**Kick-off: sidewalk delivery robot**

Restaurants and shops want short food deliveries without sending a van, and they'll sell advertising on the machine. We need a four-wheeled sidewalk delivery robot, supervised remotely. We'll build 40 a year as a middle-priced product.

**Work**
- Carry 15 kg in a washable bay of at least 25 litres. It must take the couriers' bag, 280 x 260 x 220 mm, and keep a meal warm for 30 minutes.
- Drive at 6 km/h, turn on the spot and climb 12% ramps. Supply is 36 V, with 1,000 W of drive power. Run four hours on a charge; packs are changed at the depot.

**Safety**
- Stop within 1.5 m of losing its command, even down a 12% ramp, and stay parked there without power.
- A bystander must be able to push a dead robot off a crossing.
- Give the supervisor a view on all four sides and warning of near obstacles ahead.
- Fly a flag at least 1.2 m up.

**Lid**
- Opens on command, stays up by itself, and staff can open it without power.
- Locked, it resists a 200 N pull at the latch. Shut, it bears a person leaning 400 N over its hinge.

**Size and surroundings**
- For the van rack: at most 800 mm long, 750 mm wide and 750 mm high without the flag. Empty mass is at most 45 kg, for a two-person lift.
- At least 90 mm of ground clearance.
- Outdoors from -10 to 35 °C, IP44. Expect kerb drops.

**Appearance**
- A friendly, lit face.
- At least 0.12 m² of poster on each side, changed from outside, and room for 210 x 99 mm leaflets.

We're a small robot builder. There's no money for hard moulds at this volume, and nobody here is qualified to weld structure.

---

## What the street asks of the wheels

I size everything at the limits: 45 kg empty plus 15 kg, so 60 kg.

- **Ramp:** 60 × 9.81 × 0.119 = 70 N.
- **Turning on the spot:** the tyres scrub sideways. With a friction of 0.7, each wheel needs 147 × 0.7 × 195/295 × 0.128 m = 8.7 N·m.
- **Kerb drop:** the weight lands on two wheels with a shock factor of 3, so 60 × 9.81 / 2 × 3 = 883 N per wheel.

## Four driven wheels, no steering

| Choice | Alternative | Why it loses |
|---|---|---|
| Skid steering | Front wheels steered 30° | A turned tyre's shoulder reaches 121 sin 30° + 29 cos 30° = 86 mm inboard of its centre, where the side walls leave 59 mm. The robot would grow wider, and it still couldn't turn on the spot. |
| Hub motors | Geared motors under the bay | Battery channel, converters and controllers take 390 of the 466 mm between the tray's sides. That leaves 38 mm a side. |
| Spring-applied brakes | Braking by the motors alone | Nothing holds the robot when power is gone. |
| Aluminium side walls | Plastic sheet | ASA would grow about 1.6 mm more than the aluminium frame over 502 mm and 45 K, and work the sealant loose. |

The wheelbase is 390 mm and the track 590 mm. Tyres are 256 mm in diameter, so 6 km/h is 124 rpm.

| Per wheel | Needed | Given |
|---|---|---|
| 12% ramp | 70 / 4 × 0.128 = 2.2 N·m | 5 N·m rated |
| Turn on the spot | 8.7 N·m | 15 N·m peak |

The turn exceeds the rated torque, so it may only last seconds. Each motor is rated at 250 W and runs on two 6203 bearings.

## Holding a wheel from one side

Each 17 mm axle lies in a milled seat under the tray, drawn up by a 10 mm plate and four M8 screws. At 7 N·m a screw pulls about 4.4 kN. The plate then sees 8,750 N × 12.2 mm / 783 mm³ = 136 N/mm².

The kerb load acts 83.5 mm outboard of the seat's middle. An inboard foot takes the moment into a 40 x 20 mm box cross member: 883 × 81 / 64 = 1.1 kN on the inner pair of M6 screws. Two dowels 54 mm apart set the toe.

## Stopping, parking and being pushed

Four brakes of 5 N·m give 4 × 5 / 0.128 = 156 N against the ramp's 70 N. If only two wheels bear, 78 N still holds.

A watchdog acts within 90 ms, which is 0.15 m of travel. Downhill the brakes then need 1.67² / (2 × 86 / 60) = 0.97 m. The rear stop button applies the brakes and opens the drive contactor.

Holding the freewheel button feeds the brakes from a separate 12 V, 1 Ah pack. Four 10 W coils drain it in 12 / 40 h, or 18 minutes at best. Letting go brakes the robot again. With that pack empty nobody could push a dead robot, so the safety board reads its voltage over a lead of its own and refuses to set off when it's low.

## Where things sit

The battery, controllers and contactor fill the low space between tray and cargo floor. The bay stands above, and computer and router sit behind the nose.

The frame is 20 x 20 mm slot profile screwed to a folded tray, so nothing is welded. At the highly loaded screws, 3 mm stainless plates bridge the slot.

The bay is a one-piece liner clad in 10 mm foam. It measures 344 x 300 mm at the floor and is 277 mm deep. It lifts out for washing, and a screwed cover beneath it closes off the electrics.

## A lid that lifts, locks and seals

The hinge lies high inside the lid's front edge, so the lid rises behind the flag. A printed trough under that edge keeps fingers out.

Shut, an estimated 3.5 kg lid asks 3.5 × 9.81 × 0.3 = 10.3 N·m. Two 100 N gas springs give 200 × 0.065 = 13 N·m there, so it rises once the claw lets go. Springs of 30 N would give 3.9 N·m and leave the lifting to a hand. At 80° the pair gives 200 × 0.096 = 19.2 N·m against the lid's 10.3 × cos 80° = 1.8 N·m.

A steel claw hooks a striker pin directly above its own pivot, so a pull on the lid doesn't turn it. Seals push up with about 1.8 m × 40 N/m = 72 N, some 60% of it at the latch. The gas springs, about a third stronger when compressed, add 13 × 1.33 / 0.536 = 32 N there. Leaving out the lid's weight, which helps, friction at pin and pivot asks 75 × 0.2 × (0.028 + 0.004) = 0.48 N·m of the claw. The servo's rated 0.3 N·m gives at least 0.48 N·m there, and more near its dead centre, where the claw starts. Staff press the lid shut against 75 N less the 19 N of its own weight, or 56 N.

Frost shrinks the plastic lid towards its hinge by about 0.9 mm, and the striker has 2 mm of room.

## Shapes that 40 sets can pay for

| Pieces | Material | Process and what it asks |
|---|---|---|
| Tray, bulkhead, walls, deck, floors, brackets | Aluminium 5052-H32, mostly 1 to 3 mm | Laser cut and folded; reliefs at the tray's bends |
| Cross members, posts, rails, poster frames | Aluminium 6063-T6 | Sawn and drilled in jigs |
| Axle seats | Aluminium 6061-T6 | Milled in two set-ups |
| Clamp plates, hinges | Aluminium 6061-T6, 10 mm | Laser cut; hinges drilled and tapped |
| Nose, chin, lid skin | ASA, 4, 4 and 3 mm | Vacuum formed; 4° draft, no undercuts |
| Bay liner | ABS, 1.5 mm | Vacuum formed; 3° draft, large radii |
| Lid panel, striker curb | ABS, 6 and 5 mm | Laser cut |
| Face surround, housings, ribs, wheel covers | PA12 | Printed from powder, without tools |
| Claw, striker, rail plates | Stainless steel 304 | Laser cut; striker also folded |
| Claw post; flag foot | Brass C360; stainless steel 303 | Turned |
| Lens, mouth, iris and mouth light guides; pupil guides | Acrylic; resin | Laser cut; printed |
| Insulation, gaskets, wipers | Foam, EPDM | Laser cut |

Bought parts include the braked wheels, 500 Wh battery, controllers, converters, computer, router, cameras, rangers, gas springs, servo, switches and locks.

## Leads that let the robot come apart

Motor cables leave through the hollow axles and run over folded guards to keyed M16 plugs under the tray. Two looms pass the bulkhead in grommets. The nose connects by six plugs, on loops that let it stand 250 mm ahead.

## Building and servicing

1. Fit cross members, posts and axle seats to the tray, then the electrics and cargo floor.
2. Add rails with gas springs and latch, then deck, bulkhead and side walls.
3. Build the nose on the bench, plug it in and screw it on from behind and above.
4. Fit bay and lid, then claw and wheels, and lastly battery and wired rear wall.

With the bay lifted out and the cover unscrewed, dock, fuses and contactor are reached through the cargo floor's window. A poster is pushed up out of its sill and drawn down over it.

## Check against the brief

| Target | Verdict |
|---|---|
| 15 kg payload | To be tested. The 1.5 mm floor cover sags an estimated 3 mm, with 6 mm of room. At the kerb factor of 3 it would sag 9 mm and strike the battery channel, so it must become 2 mm thick, which gives 3.8 mm |
| 25 litres, bag, washable | Met: about 31 litres; 321 mm between the grips; liner lifts out |
| Warm for 30 minutes | To be tested |
| 6 km/h, 12% ramp | Met by the sums above |
| Turn on the spot | Met for seconds at a time |
| 36 V, 1,000 W | Met: 4 × 250 W |
| Four hours | To be tested: 500 / 4 leaves 125 W on average |
| Pack change at the depot | Met, but the hatch has two locks and six screws |
| Stop in 1.5 m | To be tested: 1.1 m plus the brakes' response time |
| Parked on 12% | Met: 156 N against 70 N |
| Pushed when dead | Met while the standby pack has charge, which the safety board checks before it sets off |
| View and warning | Met: four cameras, three ultrasonic pods, one laser ranger |
| Flag at 1.2 m | Met: 1.4 m |
| Lid opens on command, stays up | Stays up: met, 19.2 against 1.8 N·m. Opens on command: met by calculation, as the claw needs its 0.48 N·m only over its first 5°, where the servo's rated torque gives it at least 0.9 N·m; beyond that the ramp under its hook helps it open. Staff press it shut. To be tested: the claw's release under the springs' force; the lift at -10 °C, where the cold gas leaves 13 × 263 / 293 = 11.7 N·m; the plastic lid panel and its inserts under the springs' steady push; wind on the open lid |
| Opens without power | Met, but slowly: the release cord is behind the locked hatch, with the battery out |
| 200 N pull | To be tested: with the 75 N from seals and gas springs on top, the claw post sees 11 N/mm², but the plastic lid panel is unproven. The latch bracket's nearer screw must hold 275 × 54 / 24 = 619 N by friction in its height slot, so the bracket needs a pin or stop |
| 400 N lean | To be tested: each rear hinge screw sees 400 × 36 / 44 / 2 = 164 N; the 2 mm roof sheet is the doubt. Each front foot presses 400 × 80 / 44 / 2 = 364 N into it; its bending must be worked out, and the feet propped if it yields |
| 800 x 750 x 750 mm | Met: 685 long, 668 over the valves, 648 over the leaflet tray |
| 45 kg empty | To be weighed. The budget is 35 kg, but the wheels take 14.7 kg, so I expect about 40 kg |
| 90 mm clearance | Met: 103 mm under the clamp screws |
| -10 to 35 °C | To be tested. An estimated 9 m³/h warms by about 9 K from 26 W |
| IP44 | To be tested |
| Kerb drops | To be tested, above all at the nose's two upper screws, whose holes break into the bulkhead's windows. Before release those windows must end 10 mm further inboard |
| Lit face | Met: two lit eyes and a mouth |
| Posters | Met: 462 x 304 mm = 0.14 m² a side |
| Leaflets | Met: a 220 x 134 mm floor |
| 40 a year, no hard moulds or welding | Met by the processes above, except that the poster frames' special sections need extrusion dies; a stock section must be found or the dies priced |
| Middle price | Not costed |

Two more weak spots stay open. The open leaflet tray spills when the lid rises, so for now it's emptied for deliveries. Its front wall leans out by 42° and must stand upright to hold the leaflets. The flag's foot is rigid: 10 N at the tip puts 8,620 / 50.3 = 171 N/mm² in its 8 mm stud, so a hard shove will bend it. It needs a sprung foot, which isn't in the model yet.

design.py (build123d, millimetres) builds the pieces and their assembly, and ends with product, the parts list, where each made piece names the folder of its shop programs. Its other words: bodies: what moves as one, the first standing still; joins: how the copies of a body hold; joints: a tree, each at 0 in the pose drawn; after: joints that move first; holds_by: the pair that keeps a setting, or hand, or load; stops: copies that meet at the end of a range; loops: pins that close a linkage; rolls: how it runs on the floor; cables: drawn only; order: each copy with the way it comes from, and how far; show: about six seconds of the product at work; along: threaded on before the wire is fixed; bends: pressed aside as the other moves; carries: the load of its use; yearly: how many are made in a year; spec: the ratings, loads, sizes and flows of such a product; drives: what moves each axis; tools: tool points with their payload. Part 1 of 5:

FILE: design.py
"""Four-wheeled sidewalk delivery robot on hub motors. x points forward, y to its left, z up."""

import functools
import math

from build123d import *


# Wheels
WHEELBASE = 390
TRACK = 590
TYRE_D = 256
TYRE_W = 66
TREAD_BLOCKS = 18
BEAD_R = 82.5  # 6.5 inch bead seat
RIM_R = 87
RIM_HALF = 25
COVER_RISE = 9
VALVE_R = 73
VALVE_ANGLES = (235, 40, 135, 300)
AXLE_Z = TYRE_D / 2
AXLE_D = 17
AXLE_FLAT = 7  # from the axis
BEARING_D, BEARING_W = 40, 12  # 6203
BEARINGS_AT = (-26, 10)
SLOTS, MAGNETS = 18, 20
ROTOR_MAGNET_T = 2  # the rest of the magnet ring is its steel back
STACK_FROM, STACK = -14, 24
HALL_FROM, HALL_PITCH, HALL_LAP = 30, 3 * 360 / SLOTS, 5  # a sensor in every third slot, so 120 electrical degrees apart
AXLE_PORT_Z, AXLE_PORT_D = -9, 7  # the cable's cores leave the axle's bore between the bearings
BARREL_R = 76
MOTOR_SCREW_R = 79.5
HUB_R, HUB_FLAT = BEARING_D / 2 + 4, 22.5  # the inner bearing's hub, whose flats drive a brake's disc
BRAKE_R, BRAKE_BORE_R, BRAKE_DISC_R, BRAKE_PILLAR_R = 44.5, 26, 39, 42
BRAKE_FROM, BRAKE_PLATE_T, BRAKE_DISC_T, BRAKE_ARMATURE_T, BRAKE_GAP = -24.5, 2, 3, 3, 0.2
CLIP_ARC, CLIP_T, CLIP_BITE = 24, 2.2, 0.5  # the wheel cover's clips

# Chassis
FRONT, REAR = 230, -272  # ends of the frame
SIDE = 235  # outer face of the frame and tray
FLOOR_Z = 156
TRAY_T = 2
FLOOR_TOP = FLOOR_Z + TRAY_T
BAY_TOP = 258
LIP_Y = 206
BOW = ((268, SIDE), (302, 96))
MEMBER_W, MEMBER_H, MEMBER_WALL, MEMBER_R, MEMBER_L = 40, 20, 2, 0.5, 428
MEMBER_TOP = FLOOR_TOP + MEMBER_H
SEAT_L, SEAT_W, SEAT_H = 54, 47, 34
SEAT_FOOT, SEAT_FOOT_T, SEAT_ROOT = 48, 10, 8  # reaches inboard and carries the wheel's moment into the cross member
SEAT_ACCESS = 11  # the seat's screws bear on the member's lower wall
SEAT_STEP = 3.5  # clears the posts' screws
SEAT_Y = SIDE - SEAT_W / 2
SEAT_TOP = MEMBER_W - 2
SEAT_ROWS = (-7.5, -61.5)
SEAT_HOLES = tuple((x, y) for y in SEAT_ROWS for x in (-11, 11))  # M6
SEAT_DOWEL_HOLES = tuple((0, y) for y in SEAT_ROWS)  # they set the toe from the tray's one blank
DOWEL_D, DOWEL_L, DOWEL_IN, DOWEL_HOLE = 6, 12, 7, 6.2
DOWEL_REAMED, DOWEL_DRILL, DOWEL_DRILLED = 11, 5.8, 12.5  # H7
CLAMP_HOLES = tuple((x, y) for x in (-17, 17) for y in (-13, 13))  # M8 at 7 N m
CLAMP_T = 10
PLUG_X, PLUG_Y, PLUG_DROP, PLUG_TAIL = 140, 130, 23, 28  # a wheel's angled plug under the tray
GUARD_X, GUARD_Y, GUARD_W, GUARD_T = 174, 148, 76, 1.5
GUARD_HALF = ((85, 0), (66, 0), (44, GUARD_T - SEAT_H))
GUARD_HOLES = ((-78, 0), (78, 0))
DRAIN_D, DRAIN_XS, DRAIN_Y = 10, (110, -236), 212
RELIEF = 3  # at each end of the tray's bends
FOLD_FROM, FOLD_TO = REAR + 24, FRONT - 24

# Frame of 20 x 20 profile with slots of 5
PROFILE = 20
PROFILE_SLOT = ((2.5, 10), (2.5, 8.2), (5.6, 8.2), (5.6, 6.7), (2.6, 3.7))
PROFILE_BORE = 4.2
SLOT_LIP = 1.8
TOP_Z = 543
RAIL_Z = TOP_Z - PROFILE / 2
POST_L = TOP_Z - PROFILE - FLOOR_TOP
POST_Y = SIDE - PROFILE / 2
POST_XS = (FRONT - PROFILE / 2, REAR + PROFILE / 2)
POST_THREAD = 14
BRACKET_T, BRACKET_HOLE = 3, 12
CROSS_RAIL_L = 2 * (SIDE - PROFILE) - 0.2
MID_X = (FRONT + REAR) / 2
SHEET = 2  # bulkhead, hatch and electronics plate
THIN_SHEET = 1.5  # deck, rear wall, cargo floor and its cover
DECK_TOP = TOP_Z + THIN_SHEET
WASHER_T = 0.8
RAIL_PLATE_L, RAIL_PLATE_W, RAIL_PLATE_T = 19, 15, 3  # under an M5 head it bridges the slot and bears on the profile's solid corners

# Side walls and poster frames
WALL_T = 1  # aluminium, so that it grows with the frame that it is bonded to
WALL_Y = SIDE + 3  # edge of nose, bulkhead, deck and rear wall, which frame a side wall
WALL_BOTTOM = 127
POSTER_T, POSTER_GAP = 0.5, 1  # the film, and its room under the frame
POSTER_BOTTOM = 212
POSTER_RAIL_T = 9
POSTER_SILL, POSTER_LAP = 7, 3
POSTER_POST_ZS = (310, 470)
POSTER_TOP_XS = (-130, 130)  # from the middle
PILOT_D, TAPPING_HOLE = 1.7, 2.5  # for the 2.2 tapping screws

# Nose: each row is (x or y, z) of a crease
SHELL = 4
BOND = 0.2  # glue line
GASKET_T, GASKET_GAP, GASKET_W = 3, 2, 10  # sponge, squeezed by a third
NOSE_BACK = FRONT + SHEET
ROOF_Z = 536
ROOF_TOP = ROOF_Z + SHEET
NOSE_EDGE, NOSE_BOTTOM, NOSE_TOP = NOSE_BACK + GASKET_GAP, FLOOR_TOP + GASKET_GAP, ROOF_Z - GASKET_GAP  # trimmed edges
SEAM_Z, SEAM = 294, 0.15
NOSE_FRONT = ((289, 130), (316, 203), (337, 221), (347, 290), (355, 440), (351, 462), (351, 514), (276, 571))
NOSE_CHEEK = ((241, 130), (262, 203), (281, 222), (299, 294), (318, 445), (303, 465), (303, 514), (225, 571))  # at CHEEK_Y
NOSE_FLANK = ((229, 130), (229, 203), (WALL_Y, 222), (WALL_Y, 571))  # at the back; the step runs straight out, as a turn upward would lock the former's tool
CHEEK_Y, CHEEK_ANGLE = 233, 20
FLANK_DRAFT = 4
NOSE_BLEND, NOSE_CORNER, NOSE_CREASE = 20, 14, 18
ROOF = ((272, SIDE), (321, 98))
LEDGE_W, LEDGE_T, LEDGE_BOSS_D = 18, 5.5, 10  # inside the nose's upper edge; the roof's gasket lies on it
ROOF_HOLES = ((312, 42), (303, 122), (272, 208))  # M3; they draw the roof onto the ledge's bosses
SILL = ((251, 229), (301, 94))  # the chin's lower edge
NOSE_SCREW_Y, NOSE_SCREW_ZS = 185, (296, 386, 476)  # inboard of posts and struts, in a straight driver's reach
BULKHEAD_SCREW_ZS = (232, 440)  # the upper heads are the nose's pilots
RIB_L, RIB_T, RIB_Y = 282, 11, 216
WINDOW_W, WINDOW_H, WINDOW_Z = 96, 32, 487
CAMERA_X, CAMERA_Z, CAMERA_HOLE, CAMERA_PITCH = 267, 490, 37, 28
GRILLE_X, GRILLE_Z, GRILLE_L, GRILLE_W, GRILLE_PITCH, GRILLE_SLOTS = 271, 398, 50, 5, 10, 7
SOCKET_X, SOCKET_Z = 259, 330
KEY_X, KEY_Z = 254, 280
KEY_NECK, KEY_FLATS, KEY_SPANNER_R = 16, 14, 14
MEMBRANE_L, MEMBRANE_H, MEMBRANE_T = GRILLE_L + 4, GRILLE_SLOTS * GRILLE_PITCH + 2, 0.5
INSERT_L = 6  # in ledge and duct

# Cooling: air comes in by the left grille, is blown through the computer's heat sink and leaves by the right grille.
INTAKE_FAN, INTAKE_FAN_T, SINK_FAN, SINK_FAN_T = 50, 15, 40, 10
FAN_PITCH, FAN_HOLE = {INTAKE_FAN: 40, SINK_FAN: 32}, {INTAKE_FAN: 4.3, SINK_FAN: 3.5}  # standard fan frames
FAN_HOLES = {size: [(u * pitch / 2, v * pitch / 2) for u in (-1, 1) for v in (-1, 1)] for size, pitch in FAN_PITCH.items()}
FAN_WALL, FAN_STRUT = 1.4, 2
DUCT_H, SINK_TOP = 16, 31
MOUTH_Z, MOUTH_T = 252, 2
WHIP_X, WHIP_Y, WHIP_BASE, WHIP_TOP, WHIP_D = 322, -148, 538, 1400, 6
FOOT_D, FOOT_H, FOOT_BORE_DEPTH = 11, 22, 14
FOOT_STUD, FOOT_STUD_D, FOOT_THREAD, WHIP_INSERT_L = 42, 8, 13, 10  # passes boss and shell into a block behind, whose insert lies below the brow's round
WHIP_HOLE_DROP, WHIP_BLOCK_DROP = 18, 10  # from the foot's shoulder to the shell's hole and to the block's top
BROW_SLOPE = 38
FIN_X, FIN_Z, PATCH = 346, 538, 10
POD_Z, POD_W, POD_H, POD_PITCH, POD_PLATE_T = 179, 82, 28, 26, 1.5
POD_FACES = ((290, -187, -23), (330, 0, 0), (290, 187, 23))  # x, y, angle
POD_HOLES = tuple((u, v) for u in (-37.5, 37.5) for v in (-10.5, 10.5))
RANGER_X, RANGER_Y, RANGER_Z = 332, -65, 194
BUNG_D, BUNG_L = 12, 8  # seals a sensor's lead in the chin, whose hole passes its plug

# Goggles
GOGGLE_X = 362
GOGGLE_RIM, GOGGLE_HALF, GOGGLE_BOTTOM, GOGGLE_H = 8, 207, 290, 146
LENS_T = 3
LENS_CORNERS = ((182, 424, 10), (186, 297, 55), (40, 311, 28), (0, 376, 14))  # y, z, radius
EYE_Y, EYE_Z = 93, 368
IRIS_R, IRIS_W, IRIS_GAP = 41, 10, 11
PUPIL_R, STRIPES, STRIPE_PITCH = 21, 7, 6
EYE_TUBE_D, EYE_BOARD_X, EYE_SCREW_R = 99, 326, 45
BOARD_T = 1.6

# Lid
LID_Z, LID_H, LID_EDGE, LID_DRAFT, SKIN_T = 547, 43, 28, 4, 3
LID_PLAN = ((-312, 251), (264, 251), (320, 97))
BUFFER_D, BUFFER_H = 20, 10.5
PANEL_Z, PANEL_T = DECK_TOP + BUFFER_H, 6
PANEL_TOP = PANEL_Z + PANEL_T
PANEL_WINDOW_X, PANEL_WINDOW_L = -55, 260  # ahead of it the panel carries the struts' pull to the hinges
SPACER_D, SPACER_SPIGOT, SPACER_SPOTS = 20, 8, ((-255, 190), (240, 150))  # the skin seats on them
HINGE_X, HINGE_Y, HINGE_Z, HINGE_T = 300, 60, 571, 10
HINGE_THREAD, LEAF_THREAD = 12, 9
HINGE_LEG_X, HINGE_LEG_W = 264, 16  # a gooseneck's second foot, on the roof
NIP_GAP, NIP_HALF = 1.5, 133  # the lid's front edge sweeps a trough, too closely for a finger
BUSH_D = 8  # H7
LEAF_Y, LEAF_XS = HINGE_Y - 1.3, (110, 218, 280)  # the leaves reach back past the struts' lugs
FITTING_T = 3  # sheet of the struts' and the latch's fittings
INSULATION_X, INSULATION_L, INSULATION_LAP = -5, 400, 20
LID_OPEN = 80
STRUT_TOP, STRUT_FOOT = (188, PANEL_TOP + 15), (1, 454)  # x, z of the balls
STRUT_Y = SIDE - PROFILE - FITTING_T
STRUT_L, STRUT_BODY, STRUT_RISE, STRUT_END = 365, 180, 9, 16
STRUT_SLOT = (85, 198)  # in the deck, from and to
STAY_SPREAD, LUG_L, LUG_HOLES = 43, 64, ((-22, 18), (22, 18))
STRUT_SLOT_W, STRUT_UNCLIP = 18, 7  # a socket leaves its ball by moving so far inboard
WIPER_T = 1
SEAL_W, SEAL_H, SEAL_GAP = 9, 6, 4.5  # one lies over the liner's flange and one under it
LEAFLET_FROM, LEAFLET_L, LEAFLET_W, LEAFLET_H, LEAFLET_LEAN, LEAFLET_T = 0, 222, 136, 58, 42, 1

# Latch: the pin on the servo's arm runs in a slot of the claw's tail, and stands at its dead centre at both ends.
LATCH_X, LATCH_Z, CLAW_R, CLAW_OPEN = -236, 480, 25, 45
CLAW_PLAY, CLAW_RAMP = 0.5, 5  # over the striker's pin, and how far the claw draws the lid down
WEB_Y = 14
CLAW_POST_D, CLAW_POST_L, JOURNAL_D, JOURNAL_L = 20, 12.5, 8, 3.3
CLAW_WASHER_T = 1.2  # the claw runs between the post's shoulder and a washer as wide, and so can't rock
ARM_R, ARM_TOP, ARM_T, ARM_SWING, EAR_T = 15, 17, 4, 180 - CLAW_OPEN, 2.5
SERVO_HOLES = tuple((u, v) for u in (-34.85, 14.65) for v in (-5, 5))
STRIKER_Y, STRIKER_HOLE_YS = -6, (6, 24)
STRIKER_W = 22  # leaves room in the deck's slot for the lid to shrink in frost
STRIKER_SLOT_X, STRIKER_SLOT_L = LATCH_X - 1, 28  # in the deck
STRIKER_SEAL_Y, STRIKER_SEAL_W, STRIKER_SEAL_H = 8, 53, 8  # round that slot and the striker's foot; it is squeezed to 5.5
STRIKER_FRAME, CURB_T = (STRIKER_SLOT_L + 1 + 2 * SEAL_W, STRIKER_SEAL_W + 2 * SEAL_W, SEAL_W + 3.5), 5  # length, width and corner of that seal and its curb
RELEASE_ANGLE, RELEASE_Y, RELEASE_CLIP_Z, KNOB_Z, KNOB_D = -120, 7.3, 320, 290, 20  # a cord on the servo's second arm turns it open
SENSOR_R, SENSOR_ANGLE, SENSOR_D, SENSOR_L, SENSOR_GAP = 36, 19, 8, 30, 1.2  # it sees the claw's tip in the last 10 degrees

# Cargo bay
TUB_FRONT, TUB_REAR, TUB_Y, TUB_T, TUB_R, TUB_PLAY = 194, -202, 176, 10, 10, 1  # over the insulation
TUB_X, TUB_L = (TUB_FRONT + TUB_REAR) / 2, TUB_FRONT - TUB_REAR
COVER_Z = BAY_TOP + THIN_SHEET
TAPE_W, TAPE_T = 12, 1  # the floor cover is bedded on it
TUB_Z = COVER_Z + TAPE_T + THIN_SHEET
RIM_Z = DECK_TOP + SEAL_GAP  # the tub stands on its floor alone; its flange floats on a seal that rises from the deck
LINER_T, LINER_DRAFT, LINER_CORNER, LINER_BLEND, LINER_LIP = 1.5, 3, 40, 15, 3
LINER_Z = TUB_Z + TUB_T
TUB_H = TOP_Z - 3 - LINER_Z  # of the insulation round the liner
FLANGE_L, FLANGE_W, FLANGE_R = TUB_L + 20, 2 * TUB_Y + 20, 18
GRIP_W, GRIP_H, GRIP_OUT, GRIP_T, GRIP_Z = 90, 40, 24, 2, 525
SERVICE_WINDOW, SERVICE_W, COVER_LAP = (-188, 178), 300, (12, 18)  # in the cargo floor, from and to

# Electrics
CRADLE_T = 1.5
CRADLE_TOP = MEMBER_TOP + CRADLE_T
BATTERY_L, BATTERY_W, BATTERY_H, DOCK_X = 300, 120, 72, 31
BATTERY_Z = CRADLE_TOP + BATTERY_H / 2
CHANNEL_PLAY, GUIDE_PLAY = 1.5, 0.6  # beside and over the battery
CHANNEL_FROM, RAMP_X, RAMP_DROP = -165, -250, 7
GUIDE_MOUTH, GUIDE_THROAT, GUIDE_FLARE, GUIDE_T, GUIDE_FOOT_T = -228, -204, (10, 6), 2, 2.5
BLADE_YS, DOCK_PIN_YS, BLADE_Z, DOCK_PIN_D, DOCK_PIN_L = (-15, -5, 5, 15), (-24, 24), 22, 7, 20
FUSE_X, CONTACTOR_X = 105, 158
CONTROLLER_Y, CONVERTER_Y = 158, 88
STANDBY_X, STANDBY_L, STANDBY_W, STANDBY_H = -88, 58, 46, 24  # a small pack that lifts the brakes of a dead robot
GROMMET_Y, GROMMET_Z = 95, 222
POWER_LEAD_D, STOP_LEAD_D = 4.6, 5  # thin-wall vehicle cable, 2 x 0.75 and 4 x 0.5 mm2
MOUNT_H = 15
PLATE_X = FRONT + SHEET + MOUNT_H
PLATE_W, PLATE_H, PLATE_Z = 330, 190, 352
BOARD_W, BOARD_H, BOARD_Y, BOARD_Z, STANDOFF_H = 140, 100, -72, 314, 10
BOARD_HOLES = tuple((u, v) for u in (-65, 65) for v in (-45, 45))
SOCKETS = {  # keyed JST sockets on the safety board, no two alike: series, u, v
    "supply": ("VH", -53, -42), "stop": ("VH", -37, -42), "contactor": ("XH", -19, -42), "lamps": ("XH", -7, -42), "drives": ("PH", 4, -42),
    "servo": ("XH", 17, -42), "latch": ("PH", 32, -42), "brakes": ("VH", 50, -42), "nose": ("XH", -20, 43), "router": ("PH", 20, 43), "computer": ("PH", 45, 43),
    "standby": ("PH", 50, -28)}  # five poles, of which two are used, so that no other plug fits
SOCKET_H = 7
NOSE_BOARD_W, NOSE_BOARD_H, CARRIER_H = 72, 104, 8
NOSE_BOARD_HOLES = tuple((u, v) for u in (-31, 31) for v in (-47, 47))
NOSE_SOCKETS = {  # on the nose board, where the nose's leads meet; key and charger are unlike all others
    "loom": ("XH", 0, 38), "speaker": ("PH", 25, 22), "charger": ("XH", 24, 10), "key": ("PH", 24, -2), "eye right": ("XH", 25, -22), "eye left": ("XH", -25, -22),
    "pod right": ("PH", 24, -34), "pod left": ("PH", -24, -34), "laser": ("PH", 14, -45), "mouth": ("XH", 0, -45), "pod centre": ("PH", -14, -45), "fan": ("XH", -25, 4)}
LOOM = ["+12V", "+5V", "GND", "EYES", "MOUTH", "SPEAKER_FEED", "SPEAKER", "KEYED", "INHIBIT", "RANGE_TX", "RANGE_RX", "SELECT_A", "SELECT_B", "GND"]  # between the two
DIODE_Y, DIODE_Z, DIODE_H = -152, 232, 16
COMPUTER_Y, COMPUTER_Z, ROUTER_Z = 78, 312, 405
CONTROLLER_HOLES = tuple((u, v) for u in (-65, 65) for v in (-35, 35))
CONVERTER_HOLES, STANDBY_HOLES = ((-26, 0), (26, 0)), ((-34, 0), (34, 0))
PAIR_HOLES = ((0, -20), (0, 20))  # dock, charge diode and router
FUSE_HOLES, CONTACTOR_HOLES = ((0, -40), (0, 40)), ((0, -22), (0, 22))
UNIT_FOOT = 4  # under the screws that hold dock, fuse block and contactor from above
COMPUTER_HOLES = ((-43, -29), (43, -29), (-43, 29), (43, 29))
HATCH_W, HATCH_H, HATCH_LAP = 176, 80, 21
HATCH_Z = BATTERY_Z + 1
PAD_T = 10
REST_X = -15
CLIP_REACH = GROMMET_Y - BATTERY_W / 2 - CHANNEL_PLAY - CRADLE_T
HATCH_HOLES = tuple((end * u, v) for end in (-1, 1) for u, v in ((35, 54.5), (102.5, 0), (35, -54.5)))  # just outside the gasket
LOCK_Y, LOCK_NECK, LOCK_FLATS, LOCK_L, CAM_L, CAM_W, CAM_T, CAM_CRANK = 74, 16, 13.5, 10, 22, 13, 2, 3  # a cam lock at each end of the hatch
STOP_Y, STOP_Z = -120, 470
SWITCH_Y, SWITCH_Z, SWITCH_FLATS = -150, 215, 20
FLAT_PLAY = 0.2  # of a neck with two flats in its hole
LAMP_Y, LAMP_Z = 170, 350
REAR_CAMERA_Z = 395
HALL_Y = -70
PANEL_HOLE = 22.3  # IEC 60947-5-1 mounting hole
RING_T, RING_GAP = 1, 0.8  # rubber rings under the panel fittings, squeezed by a fifth
LENS_GROOVE_D, LENS_GROOVE_H = 20, 2.2  # for an O-ring round a camera's lens
LENS_LEAD_L, LENS_LEAD_ANGLE, LENS_LEAD_R = 0.9, 20, 0.2  # that groove's lead-in and its rounded edges, ISO 3601-2

# Clearance holes
M3, M4, M5, M6, M8, RIVET_HOLE, CLINCH_HOLE = 3.4, 4.5, 5.5, 6.6, 9, 4.1, 5.4

UP, DOWN, AHEAD, BACK, LEFT, RIGHT = (0, 0, 1), (0, 0, -1), (1, 0, 0), (-1, 0, 0), (0, 1, 0), (0, -1, 0)
LOW, HIGH = (Align.CENTER, Align.CENTER, Align.MIN), (Align.CENTER, Align.CENTER, Align.MAX)
SIDES = (-1, 1)


def sin(degrees):
    return math.sin(math.radians(degrees))


def cos(degrees):
    return math.cos(math.radians(degrees))


def tan(degrees):
    return math.tan(math.radians(degrees))


def place(x, y, z, axis=UP, along=None):
    """A place whose z points along axis; on an upright face its y points up."""
    along = along or (AHEAD if abs(axis[2]) == 1 else Vector(UP).cross(Vector(axis)))
    return Location(Plane((x, y, z), x_dir=along, z_dir=axis))


def spread(places, holes, z=0, flip=False):
    """The places of a hole pattern on each of several pieces."""
    return [p * Location((u, v, z), (180 * flip, 0, 0)) for p in places for u, v in holes]


def shifted(places, z, flip=False):
    return spread(places, [(0, 0)], z, flip)


def between(rows, z):
    """The x of a nose profile at the height z."""
    (x0, z0), (x1, z1) = next(pair for pair in zip(rows, rows[1:]) if z <= pair[1][1])
    return x0 + (x1 - x0) * (z - z0) / (z1 - z0)


def on_flank(x, z, side):
    return place(x, side * (WALL_Y - (x - NOSE_BACK) * tan(FLANK_DRAFT)), z, (sin(FLANK_DRAFT), side * cos(FLANK_DRAFT), 0))


def on_front(z):
    return place(between(NOSE_FRONT, z), 0, z, (2, 0, between(NOSE_FRONT, z - 1) - between(NOSE_FRONT, z + 1)))


def on_rear(y, z):
    return place(REAR - THIN_SHEET, y, z, BACK)


def liner_half(z):
    """Half the length and half the width of the liner's outside at the height z."""
    inset = TUB_T + (RIM_Z - z) * tan(LINER_DRAFT)
    return TUB_L / 2 - inset, TUB_Y - inset


def on_liner(end, side, z):
    x, y = liner_half(z)
    return place(TUB_X + end * x, side * y, z, (end * cos(LINER_DRAFT), side * cos(LINER_DRAFT), -sin(LINER_DRAFT)))


def washered(places):
    """The places of the screws that bear on washers at these places."""
    return shifted(places, WASHER_T)


def ringed(where, way=1):
    """The place of a fitting that bears on a rubber ring; way = -1 if it lies behind its panel."""
    return where * Pos(0, 0, way * RING_GAP)


def slot_nuts(screws, clamped, along):
    """The nuts in the profile's slot under screws that clamp a sheet."""
    return [place(*(p * Pos(0, 0, -clamped - SLOT_LIP)).position, tuple(p.z_axis.direction), along) for p in screws]


# Places of the running gear: front right, front left, rear right, rear left
CORNERS = [(end * WHEELBASE / 2, side) for end in (1, -1) for side in SIDES]
STATORS = [place(x, side * TRACK / 2, AXLE_Z, (0, side, 0)) for x, side in CORNERS]
ROTORS = [p * Rot(0, 0, angle) for p, angle in zip(STATORS, VALVE_ANGLES)]
MOTOR_SCREW_HOLES = [(MOTOR_SCREW_R * cos(a), MOTOR_SCREW_R * sin(a)) for a in range(30, 360, 60)]
SEATS = [place(x, side * SEAT_Y, FLOOR_Z, UP, (side, 0, 0)) for x, side in CORNERS]
CLAMPS = shifted(SEATS, AXLE_Z - AXLE_FLAT - CLAMP_T - FLOOR_Z)
CLAMP_SCREWS = spread(CLAMPS, CLAMP_HOLES, flip=True)
SEAT_SCREWS = spread(SEATS, SEAT_HOLES, TRAY_T + MEMBER_WALL)
MEMBERS = [Pos(end * WHEELBASE / 2, 0, FLOOR_TOP + MEMBER_H / 2) for end in (1, -1)]
SEAT_DOWELS = spread(SEATS, SEAT_DOWEL_HOLES, -DOWEL_IN)
WHEEL_SOCKETS = [place(math.copysign(PLUG_X, x), side * PLUG_Y, FLOOR_Z, DOWN, (x, 0, 0)) for x, side in CORNERS]
GUARDS = [Pos(math.copysign(GUARD_X, x), side * GUARD_Y, FLOOR_Z) for x, side in CORNERS]
GUARD_SCREWS, GUARD_NUTS = spread(GUARDS, GUARD_HOLES, -GUARD_T, True), spread(GUARDS, GUARD_HOLES, TRAY_T)
DRAINS = [place(x, side * DRAIN_Y, FLOOR_Z, DOWN) for x in DRAIN_XS for side in SIDES]

# Places in the battery bay
CONTROLLERS = [Pos(0, side * CONTROLLER_Y, FLOOR_TOP) for side in SIDES]
CONVERTERS = [Pos(0, side * CONVERTER_Y, FLOOR_TOP) for side in SIDES]
STANDBY = Pos(STANDBY_X, CONVERTER_Y, FLOOR_TOP)
TRAY_SCREWS = shifted(spread(CONTROLLERS, CONTROLLER_HOLES) + spread(CONVERTERS, CONVERTER_HOLES) + spread([STANDBY], STANDBY_HOLES), -TRAY_T, True)
DOCK, FUSE_BLOCK, CONTACTOR = (Pos(x, 0, CRADLE_TOP) for x in (DOCK_X + 11, FUSE_X, CONTACTOR_X))
CRADLE_SCREWS = [p for where, holes in ((DOCK, PAIR_HOLES), (FUSE_BLOCK, FUSE_HOLES), (CONTACTOR, CONTACTOR_HOLES)) for p in spread([where], holes, UNIT_FOOT)]
CRADLE_NUTS = shifted(CRADLE_SCREWS, -UNIT_FOOT - CRADLE_T, True)
CRADLE_RIVETS = [Pos(x, side * (45 if x > 0 else 75), CRADLE_TOP) for x, side in CORNERS]
GUIDE_RIVETS = shifted(CRADLE_RIVETS[2:], GUIDE_FOOT_T)
CABLE_CLIPS = [*(place(x, side * (GROMMET_Y - CLIP_REACH), GROMMET_Z, (0, side, 0)) for x in (-145, 0) for side in SIDES),
               *(place(REAR, side * STOP_Y, 370, AHEAD, UP) for side in SIDES), place(REAR, HALL_Y, 480, AHEAD, UP), place(REAR, RELEASE_Y, RELEASE_CLIP_Z, AHEAD, UP)]
FLOOR_SCREWS = [Pos(x, side * (LIP_Y + 8), COVER_Z) for x in (-170, 150) for side in SIDES]
COVER_SCREWS = [Pos(x, side * (SERVICE_W / 2 + 10), TUB_Z) for x in (-130, 120) for side in SIDES]
COVER_NUTS = shifted(COVER_SCREWS, BAY_TOP - TUB_Z, True)

# Places on the tub
TUB_SIDES = [on_liner(0, side, LINER_Z) for side in SIDES]
TUB_ENDS = [on_liner(end, 0, LINER_Z) for end in SIDES]
TUB_GRIPS = [on_liner(end, 0, GRIP_Z) * Location((0, 0, -LINER_T), (0, 180, 0)) for end in SIDES]

# Places on the frame
POSTS = [Pos(x, side * POST_Y, FLOOR_TOP) for x in POST_XS for side in SIDES]
POST_SCREWS = shifted(POSTS, -TRAY_T, True)
CORNER_PLATES = [p * Rot(0, 0, 90) for p in shifted(POSTS, POST_L + PROFILE)]
CORNER_SCREWS = shifted(CORNER_PLATES, RAIL_PLATE_T)
CORNER_SEALS = [Pos(x, side * SIDE, FLOOR_Z) * Rot(0, 0, 90 - 90 * side) for x in (FOLD_FROM - RELIEF / 2, FOLD_TO + RELIEF / 2) for side in SIDES]
SIDE_RAILS = [Pos(MID_X, side * POST_Y, RAIL_Z) for side in SIDES]
CROSS_RAILS = [Pos(x, 0, RAIL_Z) for x in POST_XS]
BRACKETS = [place(x, side * (SIDE - PROFILE), TOP_Z - PROFILE, DOWN, (0, -side, 0)) for x in POST_XS for side in SIDES]
BRACKET_RAIL_SCREWS = spread(BRACKETS, [(BRACKET_HOLE, 0)], BRACKET_T)
BRACKET_POST_SCREWS = [p * place(BRACKET_T, 0, BRACKET_HOLE, AHEAD) for p in BRACKETS]
BULKHEAD_SCREWS = [place(FRONT + SHEET, side * POST_Y, z, AHEAD) for z in BULKHEAD_SCREW_ZS for side in SIDES]
REAR_POST_SCREWS = [on_rear(side * POST_Y, z) for z in (190, 360) for side in SIDES]
REAR_RAIL_SCREWS = [on_rear(side * 150, RAIL_Z) for side in SIDES]
DECK_SIDE_SCREWS = [Pos(x, side * POST_Y, DECK_TOP) for x in (-110, 70) for side in SIDES]
DECK_FRONT_SCREWS = [Pos(POST_XS[0], side * 140, DECK_TOP) for side in SIDES]
DECK_REAR_SCREWS = [Pos(POST_XS[1], side * 198, DECK_TOP) for side in SIDES]
WALLS = [place(MID_X, side * (SIDE + WALL_T), 0, (0, side, 0)) for side in SIDES]
WALL_RIVET_HOLES = [(u, 185) for u in (-205, -140, 140, 205)]
WALL_RIVETS = spread(WALLS, WALL_RIVET_HOLES)
FRAME_L = FRONT - REAR
POSTER_HOLES = [(end * (FRAME_L - PROFILE) / 2, z) for end in SIDES for z in POSTER_POST_ZS] + [(u, RAIL_Z) for u in POSTER_TOP_XS]
POSTER_SCREWS = spread(WALLS, POSTER_HOLES, -WALL_T, True)  # their heads lie in the frame's slots and locate the wall
GROMMETS = [place(FRONT + SHEET, side * GROMMET_Y, GROMMET_Z, AHEAD) for side in SIDES]

# Places behind the nose
MOUNTS = [place(FRONT + SHEET, side * 152, z, AHEAD) for z in (290, 432) for side in SIDES]
BOARD = place(PLATE_X + STANDOFF_H, BOARD_Y, BOARD_Z, AHEAD)
COMPUTER = place(PLATE_X + SHEET, COMPUTER_Y, COMPUTER_Z, AHEAD)
SINK_FAN_AT = COMPUTER * Pos(0, 0, SINK_TOP)
SINK_FAN_SCREWS = spread([SINK_FAN_AT], FAN_HOLES[SINK_FAN], SINK_FAN_T)
ROUTER = place(PLATE_X + SHEET, 0, ROUTER_Z, AHEAD)
PLATE_SCREWS = spread([COMPUTER], COMPUTER_HOLES, -SHEET, True) + spread([ROUTER], PAIR_HOLES, -SHEET, True)
STANDOFFS = spread([BOARD], BOARD_HOLES, -STANDOFF_H)
DIODE = place(FRONT + SHEET, DIODE_Y, DIODE_Z, AHEAD, UP)
DIODE_SCREWS = spread([DIODE], PAIR_HOLES, -SHEET, True)

# Places on the nose
NOSE_SCREWS = [place(FRONT, side * NOSE_SCREW_Y, z, BACK) for side in SIDES for z in NOSE_SCREW_ZS]
NOSE_INSERTS = shifted(NOSE_SCREWS, -SHEET)
ROOF_SCREWS = [Pos(x, side * y, ROOF_TOP) for side in SIDES for x, y in ROOF_HOLES]
LEDGE_INSERTS = shifted(ROOF_SCREWS, -SHEET)
RIBS = [Location((0, 0, NOSE_SCREW_ZS[1]), (180 * (side < 0), 0, 0)) for side in SIDES]
WINDOW = on_front(WINDOW_Z)
MOUTH = on_front(MOUTH_Z)
ANTENNA = on_front(525)
EYES = [place(GOGGLE_X - LENS_T, side * EYE_Y, EYE_Z, AHEAD) for side in SIDES]
EYE_BOARDS = [place(EYE_BOARD_X - BOARD_T, side * EYE_Y, EYE_Z, AHEAD) for side in SIDES]
EYE_HOLES = [(EYE_SCREW_R * cos(a), EYE_SCREW_R * sin(a)) for a in (0, 180)]
EYE_SOCKET = (0, -22)
IRISES = [p * Rot(0, 0, a) for p in EYES for a in (0, 180)]
CAMERAS = [*shifted([on_flank(CAMERA_X, CAMERA_Z, side) for side in SIDES], -SHELL - BOND), *shifted([on_rear(0, REAR_CAMERA_Z)], -THIN_SHEET - BOND)]
CAMERA_HOLES = [(u * CAMERA_PITCH / 2, v * CAMERA_PITCH / 2) for u in SIDES for v in SIDES]
MEMBRANES = shifted([on_flank(GRILLE_X, GRILLE_Z, side) for side in SIDES], -SHELL - MEMBRANE_T - 0.05)
DUCT = MEMBRANES[1]
DUCT_INSERTS = spread([DUCT], FAN_HOLES[INTAKE_FAN], -DUCT_H, True)
INTAKE_FAN_AT, INTAKE_FAN_SCREWS = DUCT * Pos(0, 0, -DUCT_H - INTAKE_FAN_T), shifted(DUCT_INSERTS, INTAKE_FAN_T)
SOCKET, KEY = on_flank(SOCKET_X, SOCKET_Z, -1), on_flank(KEY_X, KEY_Z, -1)
PODS = [place(x, y, POD_Z, (cos(a), sin(a), 0)) for x, y, a in POD_FACES]
RANGER = Pos(RANGER_X, RANGER_Y, RANGER_Z)
RANGER_HOLES = ((0, -13), (0, 13))
RANGER_LEAD = place(RANGER_X - 9, RANGER_Y, RANGER_Z + 7, AHEAD)
BUNGS = [where * Pos(0, 0, -depth) for where, depth in zip((*PODS, RANGER_LEAD), (15, 21, 15, 6))]
FLANK_GASKETS = [place(NOSE_BACK, 0, 0, AHEAD), place(NOSE_BACK + GASKET_T, 0, 0, BACK)]
WHIP = Pos(WHIP_X, WHIP_Y, WHIP_BASE)
WHIP_INSERT = WHIP * Location((0, 0, -FOOT_STUD), (180, 0, 0))
WHIP_HOLE = place(WHIP_X, WHIP_Y, WHIP_BASE - WHIP_HOLE_DROP, (cos(CHEEK_ANGLE), -sin(CHEEK_ANGLE), 1 / tan(BROW_SLOPE))) * Pos(0, 0, SHELL / 2)
CARRIER = on_front(EYE_Z) * Location((0, 0, -SHELL - BOND), (0, 180, 0))
NOSE_BOARD = CARRIER * Pos(0, 0, CARRIER_H)
NOSE_BOARD_SCREWS = spread([NOSE_BOARD], NOSE_BOARD_HOLES, BOARD_T)

# Places on the rear wall
STOP, FREEWHEEL, MAIN_SWITCH = on_rear(STOP_Y, STOP_Z), on_rear(-STOP_Y, STOP_Z), on_rear(SWITCH_Y, SWITCH_Z)
LAMPS = [on_rear(side * LAMP_Y, LAMP_Z) for side in SIDES]
HATCH = on_rear(0, HATCH_Z)
LOCKS = [HATCH * Rot(0, 0, angle) * Pos(LOCK_Y, 0, GASKET_GAP + SHEET) for angle in (0, 180)]

# Places of the lid's fittings
GOOSENECKS = [Pos(0, side * (HINGE_Y + HINGE_T / 2)) for side in SIDES]
LEAVES = [Pos(0, side * (LEAF_Y - HINGE_T / 2)) for side in SIDES]
HINGE_FEET = [place(POST_XS[0], 0, DECK_TOP, DOWN), place(HINGE_LEG_X, 0, ROOF_TOP, DOWN)]  # on a gooseneck
HINGE_PLATES = [p * place(POST_XS[0], 0, TOP_Z - PROFILE, DOWN) for p in GOOSENECKS]
HINGE_SCREWS, HINGE_LEG_SCREWS = shifted(HINGE_PLATES, RAIL_PLATE_T), shifted([p * HINGE_FEET[1] for p in GOOSENECKS], SHEET)
HINGE_BUSHES = [place(HINGE_X, side * HINGE_Y, HINGE_Z, (0, -side, 0)) for side in SIDES]
PINS = [*(place(HINGE_X, side * LEAF_Y, HINGE_Z, (0, side, 0)) for side in SIDES), place(LATCH_X, STRIKER_Y, LATCH_Z + CLAW_R, LEFT)]
LEAF_SCREWS = [p * place(x, 0, PANEL_Z, DOWN) for p in LEAVES for x in LEAF_XS]
STRIKER_SCREWS = [place(LATCH_X, y, PANEL_Z - FITTING_T, DOWN) for y in STRIKER_HOLE_YS]
LUGS = [place(STRUT_TOP[0], side * STRUT_Y, PANEL_TOP, UP, (side, 0, 0)) for side in SIDES]
LUG_SCREWS = spread(LUGS, LUG_HOLES, FITTING_T)
STAYS = [Pos(STRUT_FOOT[0], side * (STRUT_Y + FITTING_T / 2), STRUT_FOOT[1]) for side in SIDES]
STAY_SCREWS = [place(STRUT_FOOT[0] + end * STAY_SPREAD, side * STRUT_Y, RAIL_Z, (0, -side, 0)) for side in SIDES for end in SIDES]
STRUT_SHUT = math.dist(STRUT_TOP, STRUT_FOOT)
STRUT_WAY = ((STRUT_FOOT[0] - STRUT_TOP[0]) / STRUT_SHUT, 0, (STRUT_FOOT[1] - STRUT_TOP[1]) / STRUT_SHUT)
STRUT_TOPS, STRUT_FEET = ([place(x, side * STRUT_Y, z, (0, -side, 0), STRUT_WAY) for side in SIDES] for x, z in (STRUT_TOP, STRUT_FOOT))
STRUT_CROSSING = STRUT_TOP[0] + (DECK_TOP + WIPER_T / 2 - STRUT_TOP[1]) * STRUT_WAY[0] / STRUT_WAY[2]
WIPERS = [Location((0, side * (STRUT_Y - STRUT_RISE), DECK_TOP + WIPER_T / 2), (90 - 90 * side, 0, 0)) for side in SIDES]
SERVO_Z = LATCH_Z - ARM_R / sin(CLAW_OPEN / 2)
SERVO = place(LATCH_X, WEB_Y + FITTING_T + EAR_T, SERVO_Z, RIGHT, UP)
ARM = SERVO * Rot(0, 0, ARM_SWING / 2)
ARM_PIN = ARM * Pos(ARM_R, 0, ARM_TOP)
CLAW_POST = place(LATCH_X, WEB_Y, LATCH_Z, RIGHT)
CLAW = CLAW_POST * Pos(0, 0, CLAW_POST_L + (JOURNAL_L - FITTING_T) / 2)
CLAW_WASHER = CLAW_POST * Pos(0, 0, CLAW_POST_L + JOURNAL_L)
CURB = Pos(STRIKER_SLOT_X, STRIKER_SEAL_Y, DECK_TOP)
LATCH_SCREWS = [place(REAR + PROFILE + FITTING_T, WEB_Y + v, RAIL_Z, AHEAD) for v in (16, 40)]
BUFFERS = [place(-225, side * 210, DECK_TOP, DOWN) for side in SIDES]
MAGNET = Pos(LATCH_X, HALL_Y, PANEL_Z)
SPACERS = [Pos(x, side * y, PANEL_TOP) for x, y in SPACER_SPOTS for side in SIDES]
SENSOR_HOLE = CLAW_POST * Pos(SENSOR_R * sin(SENSOR_ANGLE), SENSOR_R * cos(SENSOR_ANGLE))
SENSOR = SENSOR_HOLE * Pos(0, 0, CLAW_POST_L - SENSOR_GAP)
SENSOR_NUTS = [p * Rot(0, 0, 30) for p in (SENSOR_HOLE, *shifted([SENSOR_HOLE], -FITTING_T, True))]
RELEASE_EYE = (ARM_R * cos(RELEASE_ANGLE), ARM_R * sin(RELEASE_ANGLE))
KNOB = Pos(REAR + CLIP_REACH, RELEASE_Y, KNOB_Z)  # knotted on the release cord, just inside the locked battery hatch

DECK_SCREWS = DECK_SIDE_SCREWS + DECK_FRONT_SCREWS + DECK_REAR_SCREWS
FRAME_SCREWS = BULKHEAD_SCREWS + REAR_POST_SCREWS + REAR_RAIL_SCREWS + DECK_SCREWS
POST_NUTS = slot_nuts(BULKHEAD_SCREWS, SHEET, UP) + slot_nuts(REAR_POST_SCREWS, THIN_SHEET, UP) + slot_nuts(BRACKET_POST_SCREWS, BRACKET_T, UP)
FRONT_RAIL_NUTS = slot_nuts(DECK_FRONT_SCREWS, THIN_SHEET, LEFT) + slot_nuts(BRACKET_RAIL_SCREWS[:2], BRACKET_T, LEFT)
REAR_RAIL_NUTS = slot_nuts(REAR_RAIL_SCREWS + DECK_REAR_SCREWS, THIN_SHEET, LEFT) + slot_nuts(LATCH_SCREWS, FITTING_T, LEFT) + slot_nuts(BRACKET_RAIL_SCREWS[2:], BRACKET_T, LEFT)
SIDE_RAIL_NUTS = slot_nuts(DECK_SIDE_SCREWS, THIN_SHEET, AHEAD) + slot_nuts(STAY_SCREWS, FITTING_T, AHEAD)

# Places of the small fasteners
MOTOR_SCREWS = spread(ROTORS, MOTOR_SCREW_HOLES, -RIM_HALF - 3, True)
FLOOR_NUTS = shifted(FLOOR_SCREWS, -THIN_SHEET - TRAY_T, True)
WHEEL_SOCKET_NUTS = shifted(WHEEL_SOCKETS, -TRAY_T, True)
SLOT_NUTS = POST_NUTS + FRONT_RAIL_NUTS + REAR_RAIL_NUTS + SIDE_RAIL_NUTS
MOUNT_SCREWS = shifted(MOUNTS, MOUNT_H + SHEET) + shifted(MOUNTS, -SHEET, True)
BOARD_SCREWS = spread([BOARD], BOARD_HOLES, BOARD_T)
EYE_SCREWS = spread(EYE_BOARDS, EYE_HOLES, flip=True)
POD_SCREWS = spread(PODS, POD_HOLES, POD_PLATE_T)
CAMERA_SCREWS = spread(CAMERAS, CAMERA_HOLES, 2)
RANGER_SCREWS = spread([RANGER], RANGER_HOLES, -4, True)
HATCH_STANDOFFS, HATCH_SCREWS = spread([HATCH], HATCH_HOLES, -THIN_SHEET), spread([HATCH], HATCH_HOLES, GASKET_GAP + SHEET)
PIN_NUTS = shifted([PINS[2], CLAW_POST], -FITTING_T, True)
STRUT_NUTS = shifted(STRUT_TOPS + STRUT_FEET, -FITTING_T, True)
SERVO_SCREWS, SERVO_NUTS = spread([SERVO], SERVO_HOLES, EAR_T + FITTING_T), spread([SERVO], SERVO_HOLES, flip=True)
LUG_INSERTS = shifted(LUG_SCREWS, -FITTING_T)
STRIKER_NUTS = shifted(STRIKER_SCREWS, -FITTING_T - PANEL_T - SHEET, True)
WASHERS = FRAME_SCREWS + LEAF_SCREWS + LUG_SCREWS
LARGE_RINGS = [SOCKET, STOP, FREEWHEEL, *LAMPS, MAIN_SWITCH * Location((0, 0, -THIN_SHEET), (180, 0, 0))]
SMALL_RINGS = [*WHEEL_SOCKETS, KEY, *LOCKS]
FRONT_CAMERA_AT = WINDOW * Pos(0, 0, -SHELL - BOND)
MOUTH_FACE, MOUTH_LAMP = MOUTH * Pos(0, 0, BOND), MOUTH * Pos(0, 0, -SHELL - BOND)


# ---------------------------------------------------------------- shared sketches


def strip(plane, points, t, r=None):
    """The section of a bent sheet. points follow one face; the metal lies to their left."""
    r = r or t
    ways = [(Vector(b) - Vector(a)).normalized() for a, b in zip(points, points[1:])]
    pairs = list(zip([ways[0], *ways], [*ways, ways[-1]]))
    near = [Vector(p) for p in points]
    far = [p + Vector(-(a + b).Y, (a + b).X) * (t / (1 + a.dot(b))) for p, (a, b) in zip(near, pairs)]
    with BuildSketch(plane) as section:
        with BuildLine():
            Polyline(*near, *far[::-1], close=True)
        make_face()
        for p, q, (a, b) in list(zip(near, far, pairs))[1:-1]:
            outer, inner = (p, q) if a.cross(b).Z > 0 else (q, p)
            fillet(section.vertices().sort_by_distance(outer)[0], r + t)
            fillet(section.vertices().sort_by_distance(inner)[0], r)
    return section.sketch

def outline(plane, corners):
    """A flat outline through corners (u, v) or (u, v, radius)."""
    with BuildSketch(plane) as flat:
        with BuildLine():
            Polyline(*[c[:2] for c in corners], close=True)
        make_face()
        for u, v, radius in (c for c in corners if len(c) == 3):
            fillet(flat.vertices().sort_by_distance((u, v, 0))[0], radius)
    return flat.sketch


def both_sides(half):
    """An outline that is symmetric about y = 0, from its left half."""
    return [*half, *((c[0], -c[1], *c[2:]) for c in half[::-1])]


def double_d(d, flats, corner=0):
    """A round with two flats, which keeps a switch or a lock from turning in its panel."""
    with BuildSketch() as shape:
        Circle(d / 2)
        Rectangle(2 * d, flats, mode=Mode.INTERSECT)
        if corner:
            fillet(shape.vertices().filter_by(lambda v: abs(v.Y) > 1), corner)
    return shape.sketch


def across(y):
    """The plane at y whose sketches are drawn in x and z; it faces the robot's right."""
    return Plane.XZ.offset(-y)


def turned(*profile):
    """A body of revolution about z from its (r, z) corners."""
    with BuildPart() as body:
        revolve(outline(Plane.XZ, profile), Axis.Z)
    return body.part


def mirrored(part):
    with BuildPart() as other:
        add(part)
        mirror(about=Plane.XZ, mode=Mode.REPLACE)
    return other.part


# ---------------------------------------------------------------- chassis


def make_chassis_tray():
    start, end, inner = FOLD_FROM, FOLD_TO, SIDE - 2 * TRAY_T
    plan = [(REAR, SIDE), (start - RELIEF, SIDE), (start - RELIEF, inner - RELIEF), (start, inner - RELIEF), (start, inner), (end, inner),
            (end, inner - RELIEF), (end + RELIEF, inner - RELIEF), (end + RELIEF, SIDE), (*BOW[0], 4), (*BOW[1], NOSE_CREASE)]
    with BuildPart() as tray:
        extrude(outline(Plane.XY.offset(FLOOR_Z), both_sides(plan)), TRAY_T, UP)
        walls = [(-LIP_Y, BAY_TOP), (-SIDE, BAY_TOP), (-SIDE, FLOOR_Z), (SIDE, FLOOR_Z), (SIDE, BAY_TOP), (LIP_Y, BAY_TOP)]
        extrude(strip(Plane.YZ.offset(start), walls, TRAY_T), end - start, AHEAD)
        with BuildSketch(Plane.XZ):  # lightening; the side walls close these
            with Locations((MID_X, 221)):
                with GridLocations(142, 0, 3, 1):
                    RectangleRounded(126, 52, 12)
        extrude(amount=SIDE, both=True, mode=Mode.SUBTRACT)
        for places, d, depth in ((SEAT_SCREWS, M6, 30), (SEAT_DOWELS, DOWEL_HOLE, DOWEL_L), (POST_SCREWS, M5, 5), (TRAY_SCREWS, M4, 5), (WHEEL_SOCKETS, 16.2, 5),
                                 (DRAINS, DRAIN_D, 5), (FLOOR_SCREWS + GUARD_NUTS, CLINCH_HOLE, 6), (WALL_RIVETS, RIVET_HOLE, 8)):
            with Locations(*places):
                Hole(d / 2, depth)
    return tray.part


def make_cross_member():
    with BuildPart() as member:
        with BuildSketch(Plane.XZ):
            RectangleRounded(MEMBER_W, MEMBER_H, MEMBER_R)
            Rectangle(MEMBER_W - 2 * MEMBER_WALL, MEMBER_H - 2 * MEMBER_WALL, mode=Mode.SUBTRACT)
        extrude(amount=MEMBER_L / 2, both=True)
        with Locations(*[(u, side * (SEAT_Y + v), MEMBER_H / 2) for u, v in SEAT_HOLES for side in SIDES]):
            CounterBoreHole(M6 / 2, SEAT_ACCESS / 2, MEMBER_WALL + 1)
        with Locations(*[(0, p.position.Y, MEMBER_H / 2) for p in CRADLE_RIVETS]):
            Hole(RIVET_HOLE / 2, MEMBER_WALL + 1)
        with Locations(*[(u, side * (SEAT_Y + v), -MEMBER_H / 2) for u, v in SEAT_DOWEL_HOLES for side in SIDES]):
            Hole(DOWEL_HOLE / 2, MEMBER_WALL + 1)
    return member.part


SEAT_THREADS = ((SEAT_HOLES, 6, 5, 14, 16), (CLAMP_HOLES, 8, 6.8, 16, 20))  # holes, thread, tap drill, thread depth, drill depth
SEAT_PLAN = ((SEAT_TOP / 2, -SEAT_W / 2 - SEAT_FOOT), (SEAT_L / 2, -SEAT_W / 2), (SEAT_L / 2, SEAT_W / 2))


def make_axle_seat():
    r, centre, toe = AXLE_D / 2, AXLE_Z - FLOOR_Z, SEAT_PLAN[0][1]
    with BuildPart() as seat:
        extrude(outline(Plane.XY, [*SEAT_PLAN, *((-x, y) for x, y in SEAT_PLAN[::-1])]), SEAT_H, DOWN)
        under_foot = [(toe, -SEAT_FOOT_T), (-SEAT_W / 2, -SEAT_FOOT_T, SEAT_ROOT), (-SEAT_W / 2, -SEAT_H), (toe, -SEAT_H)]
        extrude(outline(Plane.YZ, under_foot), SEAT_L, both=True, mode=Mode.SUBTRACT)
        with Locations(*[(end * SEAT_L / 2, 0) for end in SIDES]):
            Box(SEAT_L - SEAT_TOP, -2 * toe, SEAT_STEP, align=HIGH, mode=Mode.SUBTRACT)
        with BuildSketch(Plane.XZ):  # the groove, with a lead-in
            with Locations((0, centre)):
                Circle(r)
            Polygon((-r, centre), (-r, 1 - SEAT_H), (-r - 1, -SEAT_H), (r + 1, -SEAT_H), (r, 1 - SEAT_H), (r, centre), align=None)
        extrude(amount=SEAT_W, both=True, mode=Mode.SUBTRACT)
        for (holes, thread, drill, tapped, drilled), face in zip(SEAT_THREADS, (Pos(0, 0, 0), Location((0, 0, -SEAT_H), (180, 0, 0)))):
            with Locations(*spread([face], holes)):
                Cylinder(thread / 2, tapped, align=HIGH, mode=Mode.SUBTRACT)
                Cylinder(drill / 2, drilled, align=HIGH, mode=Mode.SUBTRACT)
        with Locations(*SEAT_DOWEL_HOLES):
            CounterBoreHole(DOWEL_DRILL / 2, DOWEL_D / 2, DOWEL_REAMED, DOWEL_DRILLED)
    return seat.part


def make_clamp_plate():
    with BuildPart() as plate:
        with BuildSketch():
            RectangleRounded(SEAT_L + 4, SEAT_W, 3)
            with Locations(*CLAMP_HOLES):
                Circle(M8 / 2, mode=Mode.SUBTRACT)
        extrude(amount=CLAMP_T)
    return plate.part


def make_cable_guard():
    with BuildPart() as guard:  # a skid under a wheel's cable and plug
        extrude(strip(Plane.XZ, [*GUARD_HALF, *((-x, z) for x, z in GUARD_HALF[::-1])], GUARD_T), GUARD_W / 2, both=True)
        with Locations(*GUARD_HOLES):
            Hole(M4 / 2 + 0.25, 3)
    return guard.part


def make_battery_cradle():
    half, top = BATTERY_W / 2 + CHANNEL_PLAY + CRADLE_T, CRADLE_TOP + BATTERY_H + CHANNEL_PLAY + CRADLE_T
    inner, tab = half - 2 * CRADLE_T, -WHEELBASE / 2
    plan = [(RAMP_X + 5, inner), (tab - 18, inner, 10), (tab - 18, 86, 4), (tab + 18, 86, 4), (tab + 18, inner, 8), (WHEELBASE / 2 + 14, inner, 4)]
    with BuildPart() as cradle:
        extrude(outline(Plane.XY.offset(MEMBER_TOP), both_sides(plan)), CRADLE_T, UP)
        ramp = [(REAR + 2, MEMBER_TOP - RAMP_DROP), (RAMP_X, MEMBER_TOP), (RAMP_X + 10, MEMBER_TOP)]  # starts below the hatch's sill
        extrude(strip(Plane.XZ, ramp, CRADLE_T), inner, both=True)
        channel = [(14 - half, top), (-half, top), (-half, MEMBER_TOP), (half, MEMBER_TOP), (half, top), (half - 14, top)]
        extrude(strip(Plane.YZ.offset(CHANNEL_FROM), channel, CRADLE_T), DOCK_X - 10 - CHANNEL_FROM, AHEAD)
        with BuildSketch(Plane.XZ):  # lightening
            with Locations(((CHANNEL_FROM + DOCK_X - 10) / 2, BATTERY_Z)):
                RectangleRounded(136, 50, 10)
        extrude(amount=half, both=True, mode=Mode.SUBTRACT)
        with BuildSketch(Plane.XY.offset(MEMBER_TOP)):
            with Locations((-112, 0)):
                RectangleRounded(110, 76, 20)
        extrude(amount=CRADLE_T, mode=Mode.SUBTRACT)
        for places, d in ((CRADLE_NUTS, CLINCH_HOLE), (CRADLE_RIVETS, RIVET_HOLE)):
            with Locations(*places):
                Hole(d / 2, 3)
    return cradle.part


def make_battery_guide():
    def opening(x, wall, flare=(0, 0)):
        half, top = BATTERY_W / 2 + GUIDE_PLAY + wall + flare[0], CRADLE_TOP + BATTERY_H + GUIDE_PLAY + wall + flare[1]
        return outline(Plane.YZ.offset(x), [(-half, CRADLE_TOP), (half, CRADLE_TOP), (half, top), (-half, top)])

    with BuildPart() as guide:  # a funnel, narrower at its throat than the channel that follows
        with Locations((GUIDE_THROAT, 0, CRADLE_TOP)):
            Box(24, 168, GUIDE_FOOT_T, align=(Align.MIN, Align.CENTER, Align.MIN))
        for wall, mode in ((GUIDE_T, Mode.ADD), (0, Mode.SUBTRACT)):
            loft([opening(GUIDE_MOUTH, wall, GUIDE_FLARE), opening(GUIDE_THROAT, wall), opening(CHANNEL_FROM - 1, wall)], ruled=True, mode=mode)
        with Locations(*GUIDE_RIVETS):
            Hole(RIVET_HOLE / 2, 3)
    return guide.part


def make_cradle_rest():
    with BuildPart() as rest:  # carries the cradle between the cross members
        Box(70, 100, MEMBER_H, align=LOW)
    return rest.part


def service_window(lap=(0, 0), radius=20):
    start, end = SERVICE_WINDOW
    with BuildSketch(Plane.XY.offset(COVER_Z)) as window:
        with Locations(((start + end) / 2, 0)):
            RectangleRounded(end - start + 2 * lap[0], SERVICE_W + 2 * lap[1], radius)
    return window.sketch


def make_cargo_floor():
    front, rear = TUB_FRONT + 2 * THIN_SHEET + 0.5, TUB_REAR - 2 * THIN_SHEET - 0.5
    with BuildPart() as floor:  # its upturned ends stiffen it
        extrude(strip(Plane.XZ, [(rear, COVER_Z + 16), (rear, BAY_TOP), (front, BAY_TOP), (front, COVER_Z + 16)], THIN_SHEET), LIP_Y + 20, both=True)
        for places, d in ((FLOOR_SCREWS, M4), (COVER_NUTS, CLINCH_HOLE)):
            with Locations(*places):
                Hole(d / 2, 3)
        extrude(service_window(), -THIN_SHEET, mode=Mode.SUBTRACT)  # reaches the dock, fuses, contactor and controllers
    return floor.part


def make_floor_cover():
    with BuildPart() as cover:  # carries the tub and shuts off the electrics; it lifts out through the deck
        extrude(service_window(COVER_LAP, 10), THIN_SHEET)
        with Locations(*COVER_SCREWS):
            Hole(M4 / 2, 3)
    return cover.part


# ---------------------------------------------------------------- frame


def profile_points():
    """The outline of the 20 x 20 slot profile."""
    half = PROFILE / 2
    face = [(half - 1, half), *PROFILE_SLOT, *((-u, v) for u, v in PROFILE_SLOT[::-1]), (1 - half, half)]
    return [(round(u * cos(a) - v * sin(a), 2), round(u * sin(a) + v * cos(a), 2)) for a in (0, 90, 180, 270) for u, v in face]


def profile_section(plane):
    with BuildSketch(plane) as section:
        Polygon(*profile_points(), align=None)
        Circle(PROFILE_BORE / 2, mode=Mode.SUBTRACT)
    return section.sketch


def make_post():
    with BuildPart() as post:
        extrude(profile_section(Plane.XY), POST_L)
        with Locations((0, 0, 0), (0, 0, POST_L)):  # M5
            Hole(2.5, POST_THREAD)
    return post.part


def make_side_rail():
    with BuildPart() as rail:
        extrude(profile_section(Plane.YZ), FRAME_L / 2, both=True)
        with Locations(*[(x - MID_X, 0) for x in POST_XS]):
            Hole(M5 / 2, PROFILE)
    return rail.part


def make_cross_rail():
    with BuildPart() as rail:
        extrude(profile_section(Plane.XZ), CROSS_RAIL_L / 2, both=True)
        with Locations(*GOOSENECKS):
            Hole(M5 / 2, PROFILE)
    return rail.part


def make_rail_plate():
    with BuildPart() as plate:
        with BuildSketch():
            RectangleRounded(RAIL_PLATE_L, RAIL_PLATE_W, 2)
            Circle(M5 / 2, mode=Mode.SUBTRACT)
        extrude(amount=RAIL_PLATE_T)
    return plate.part
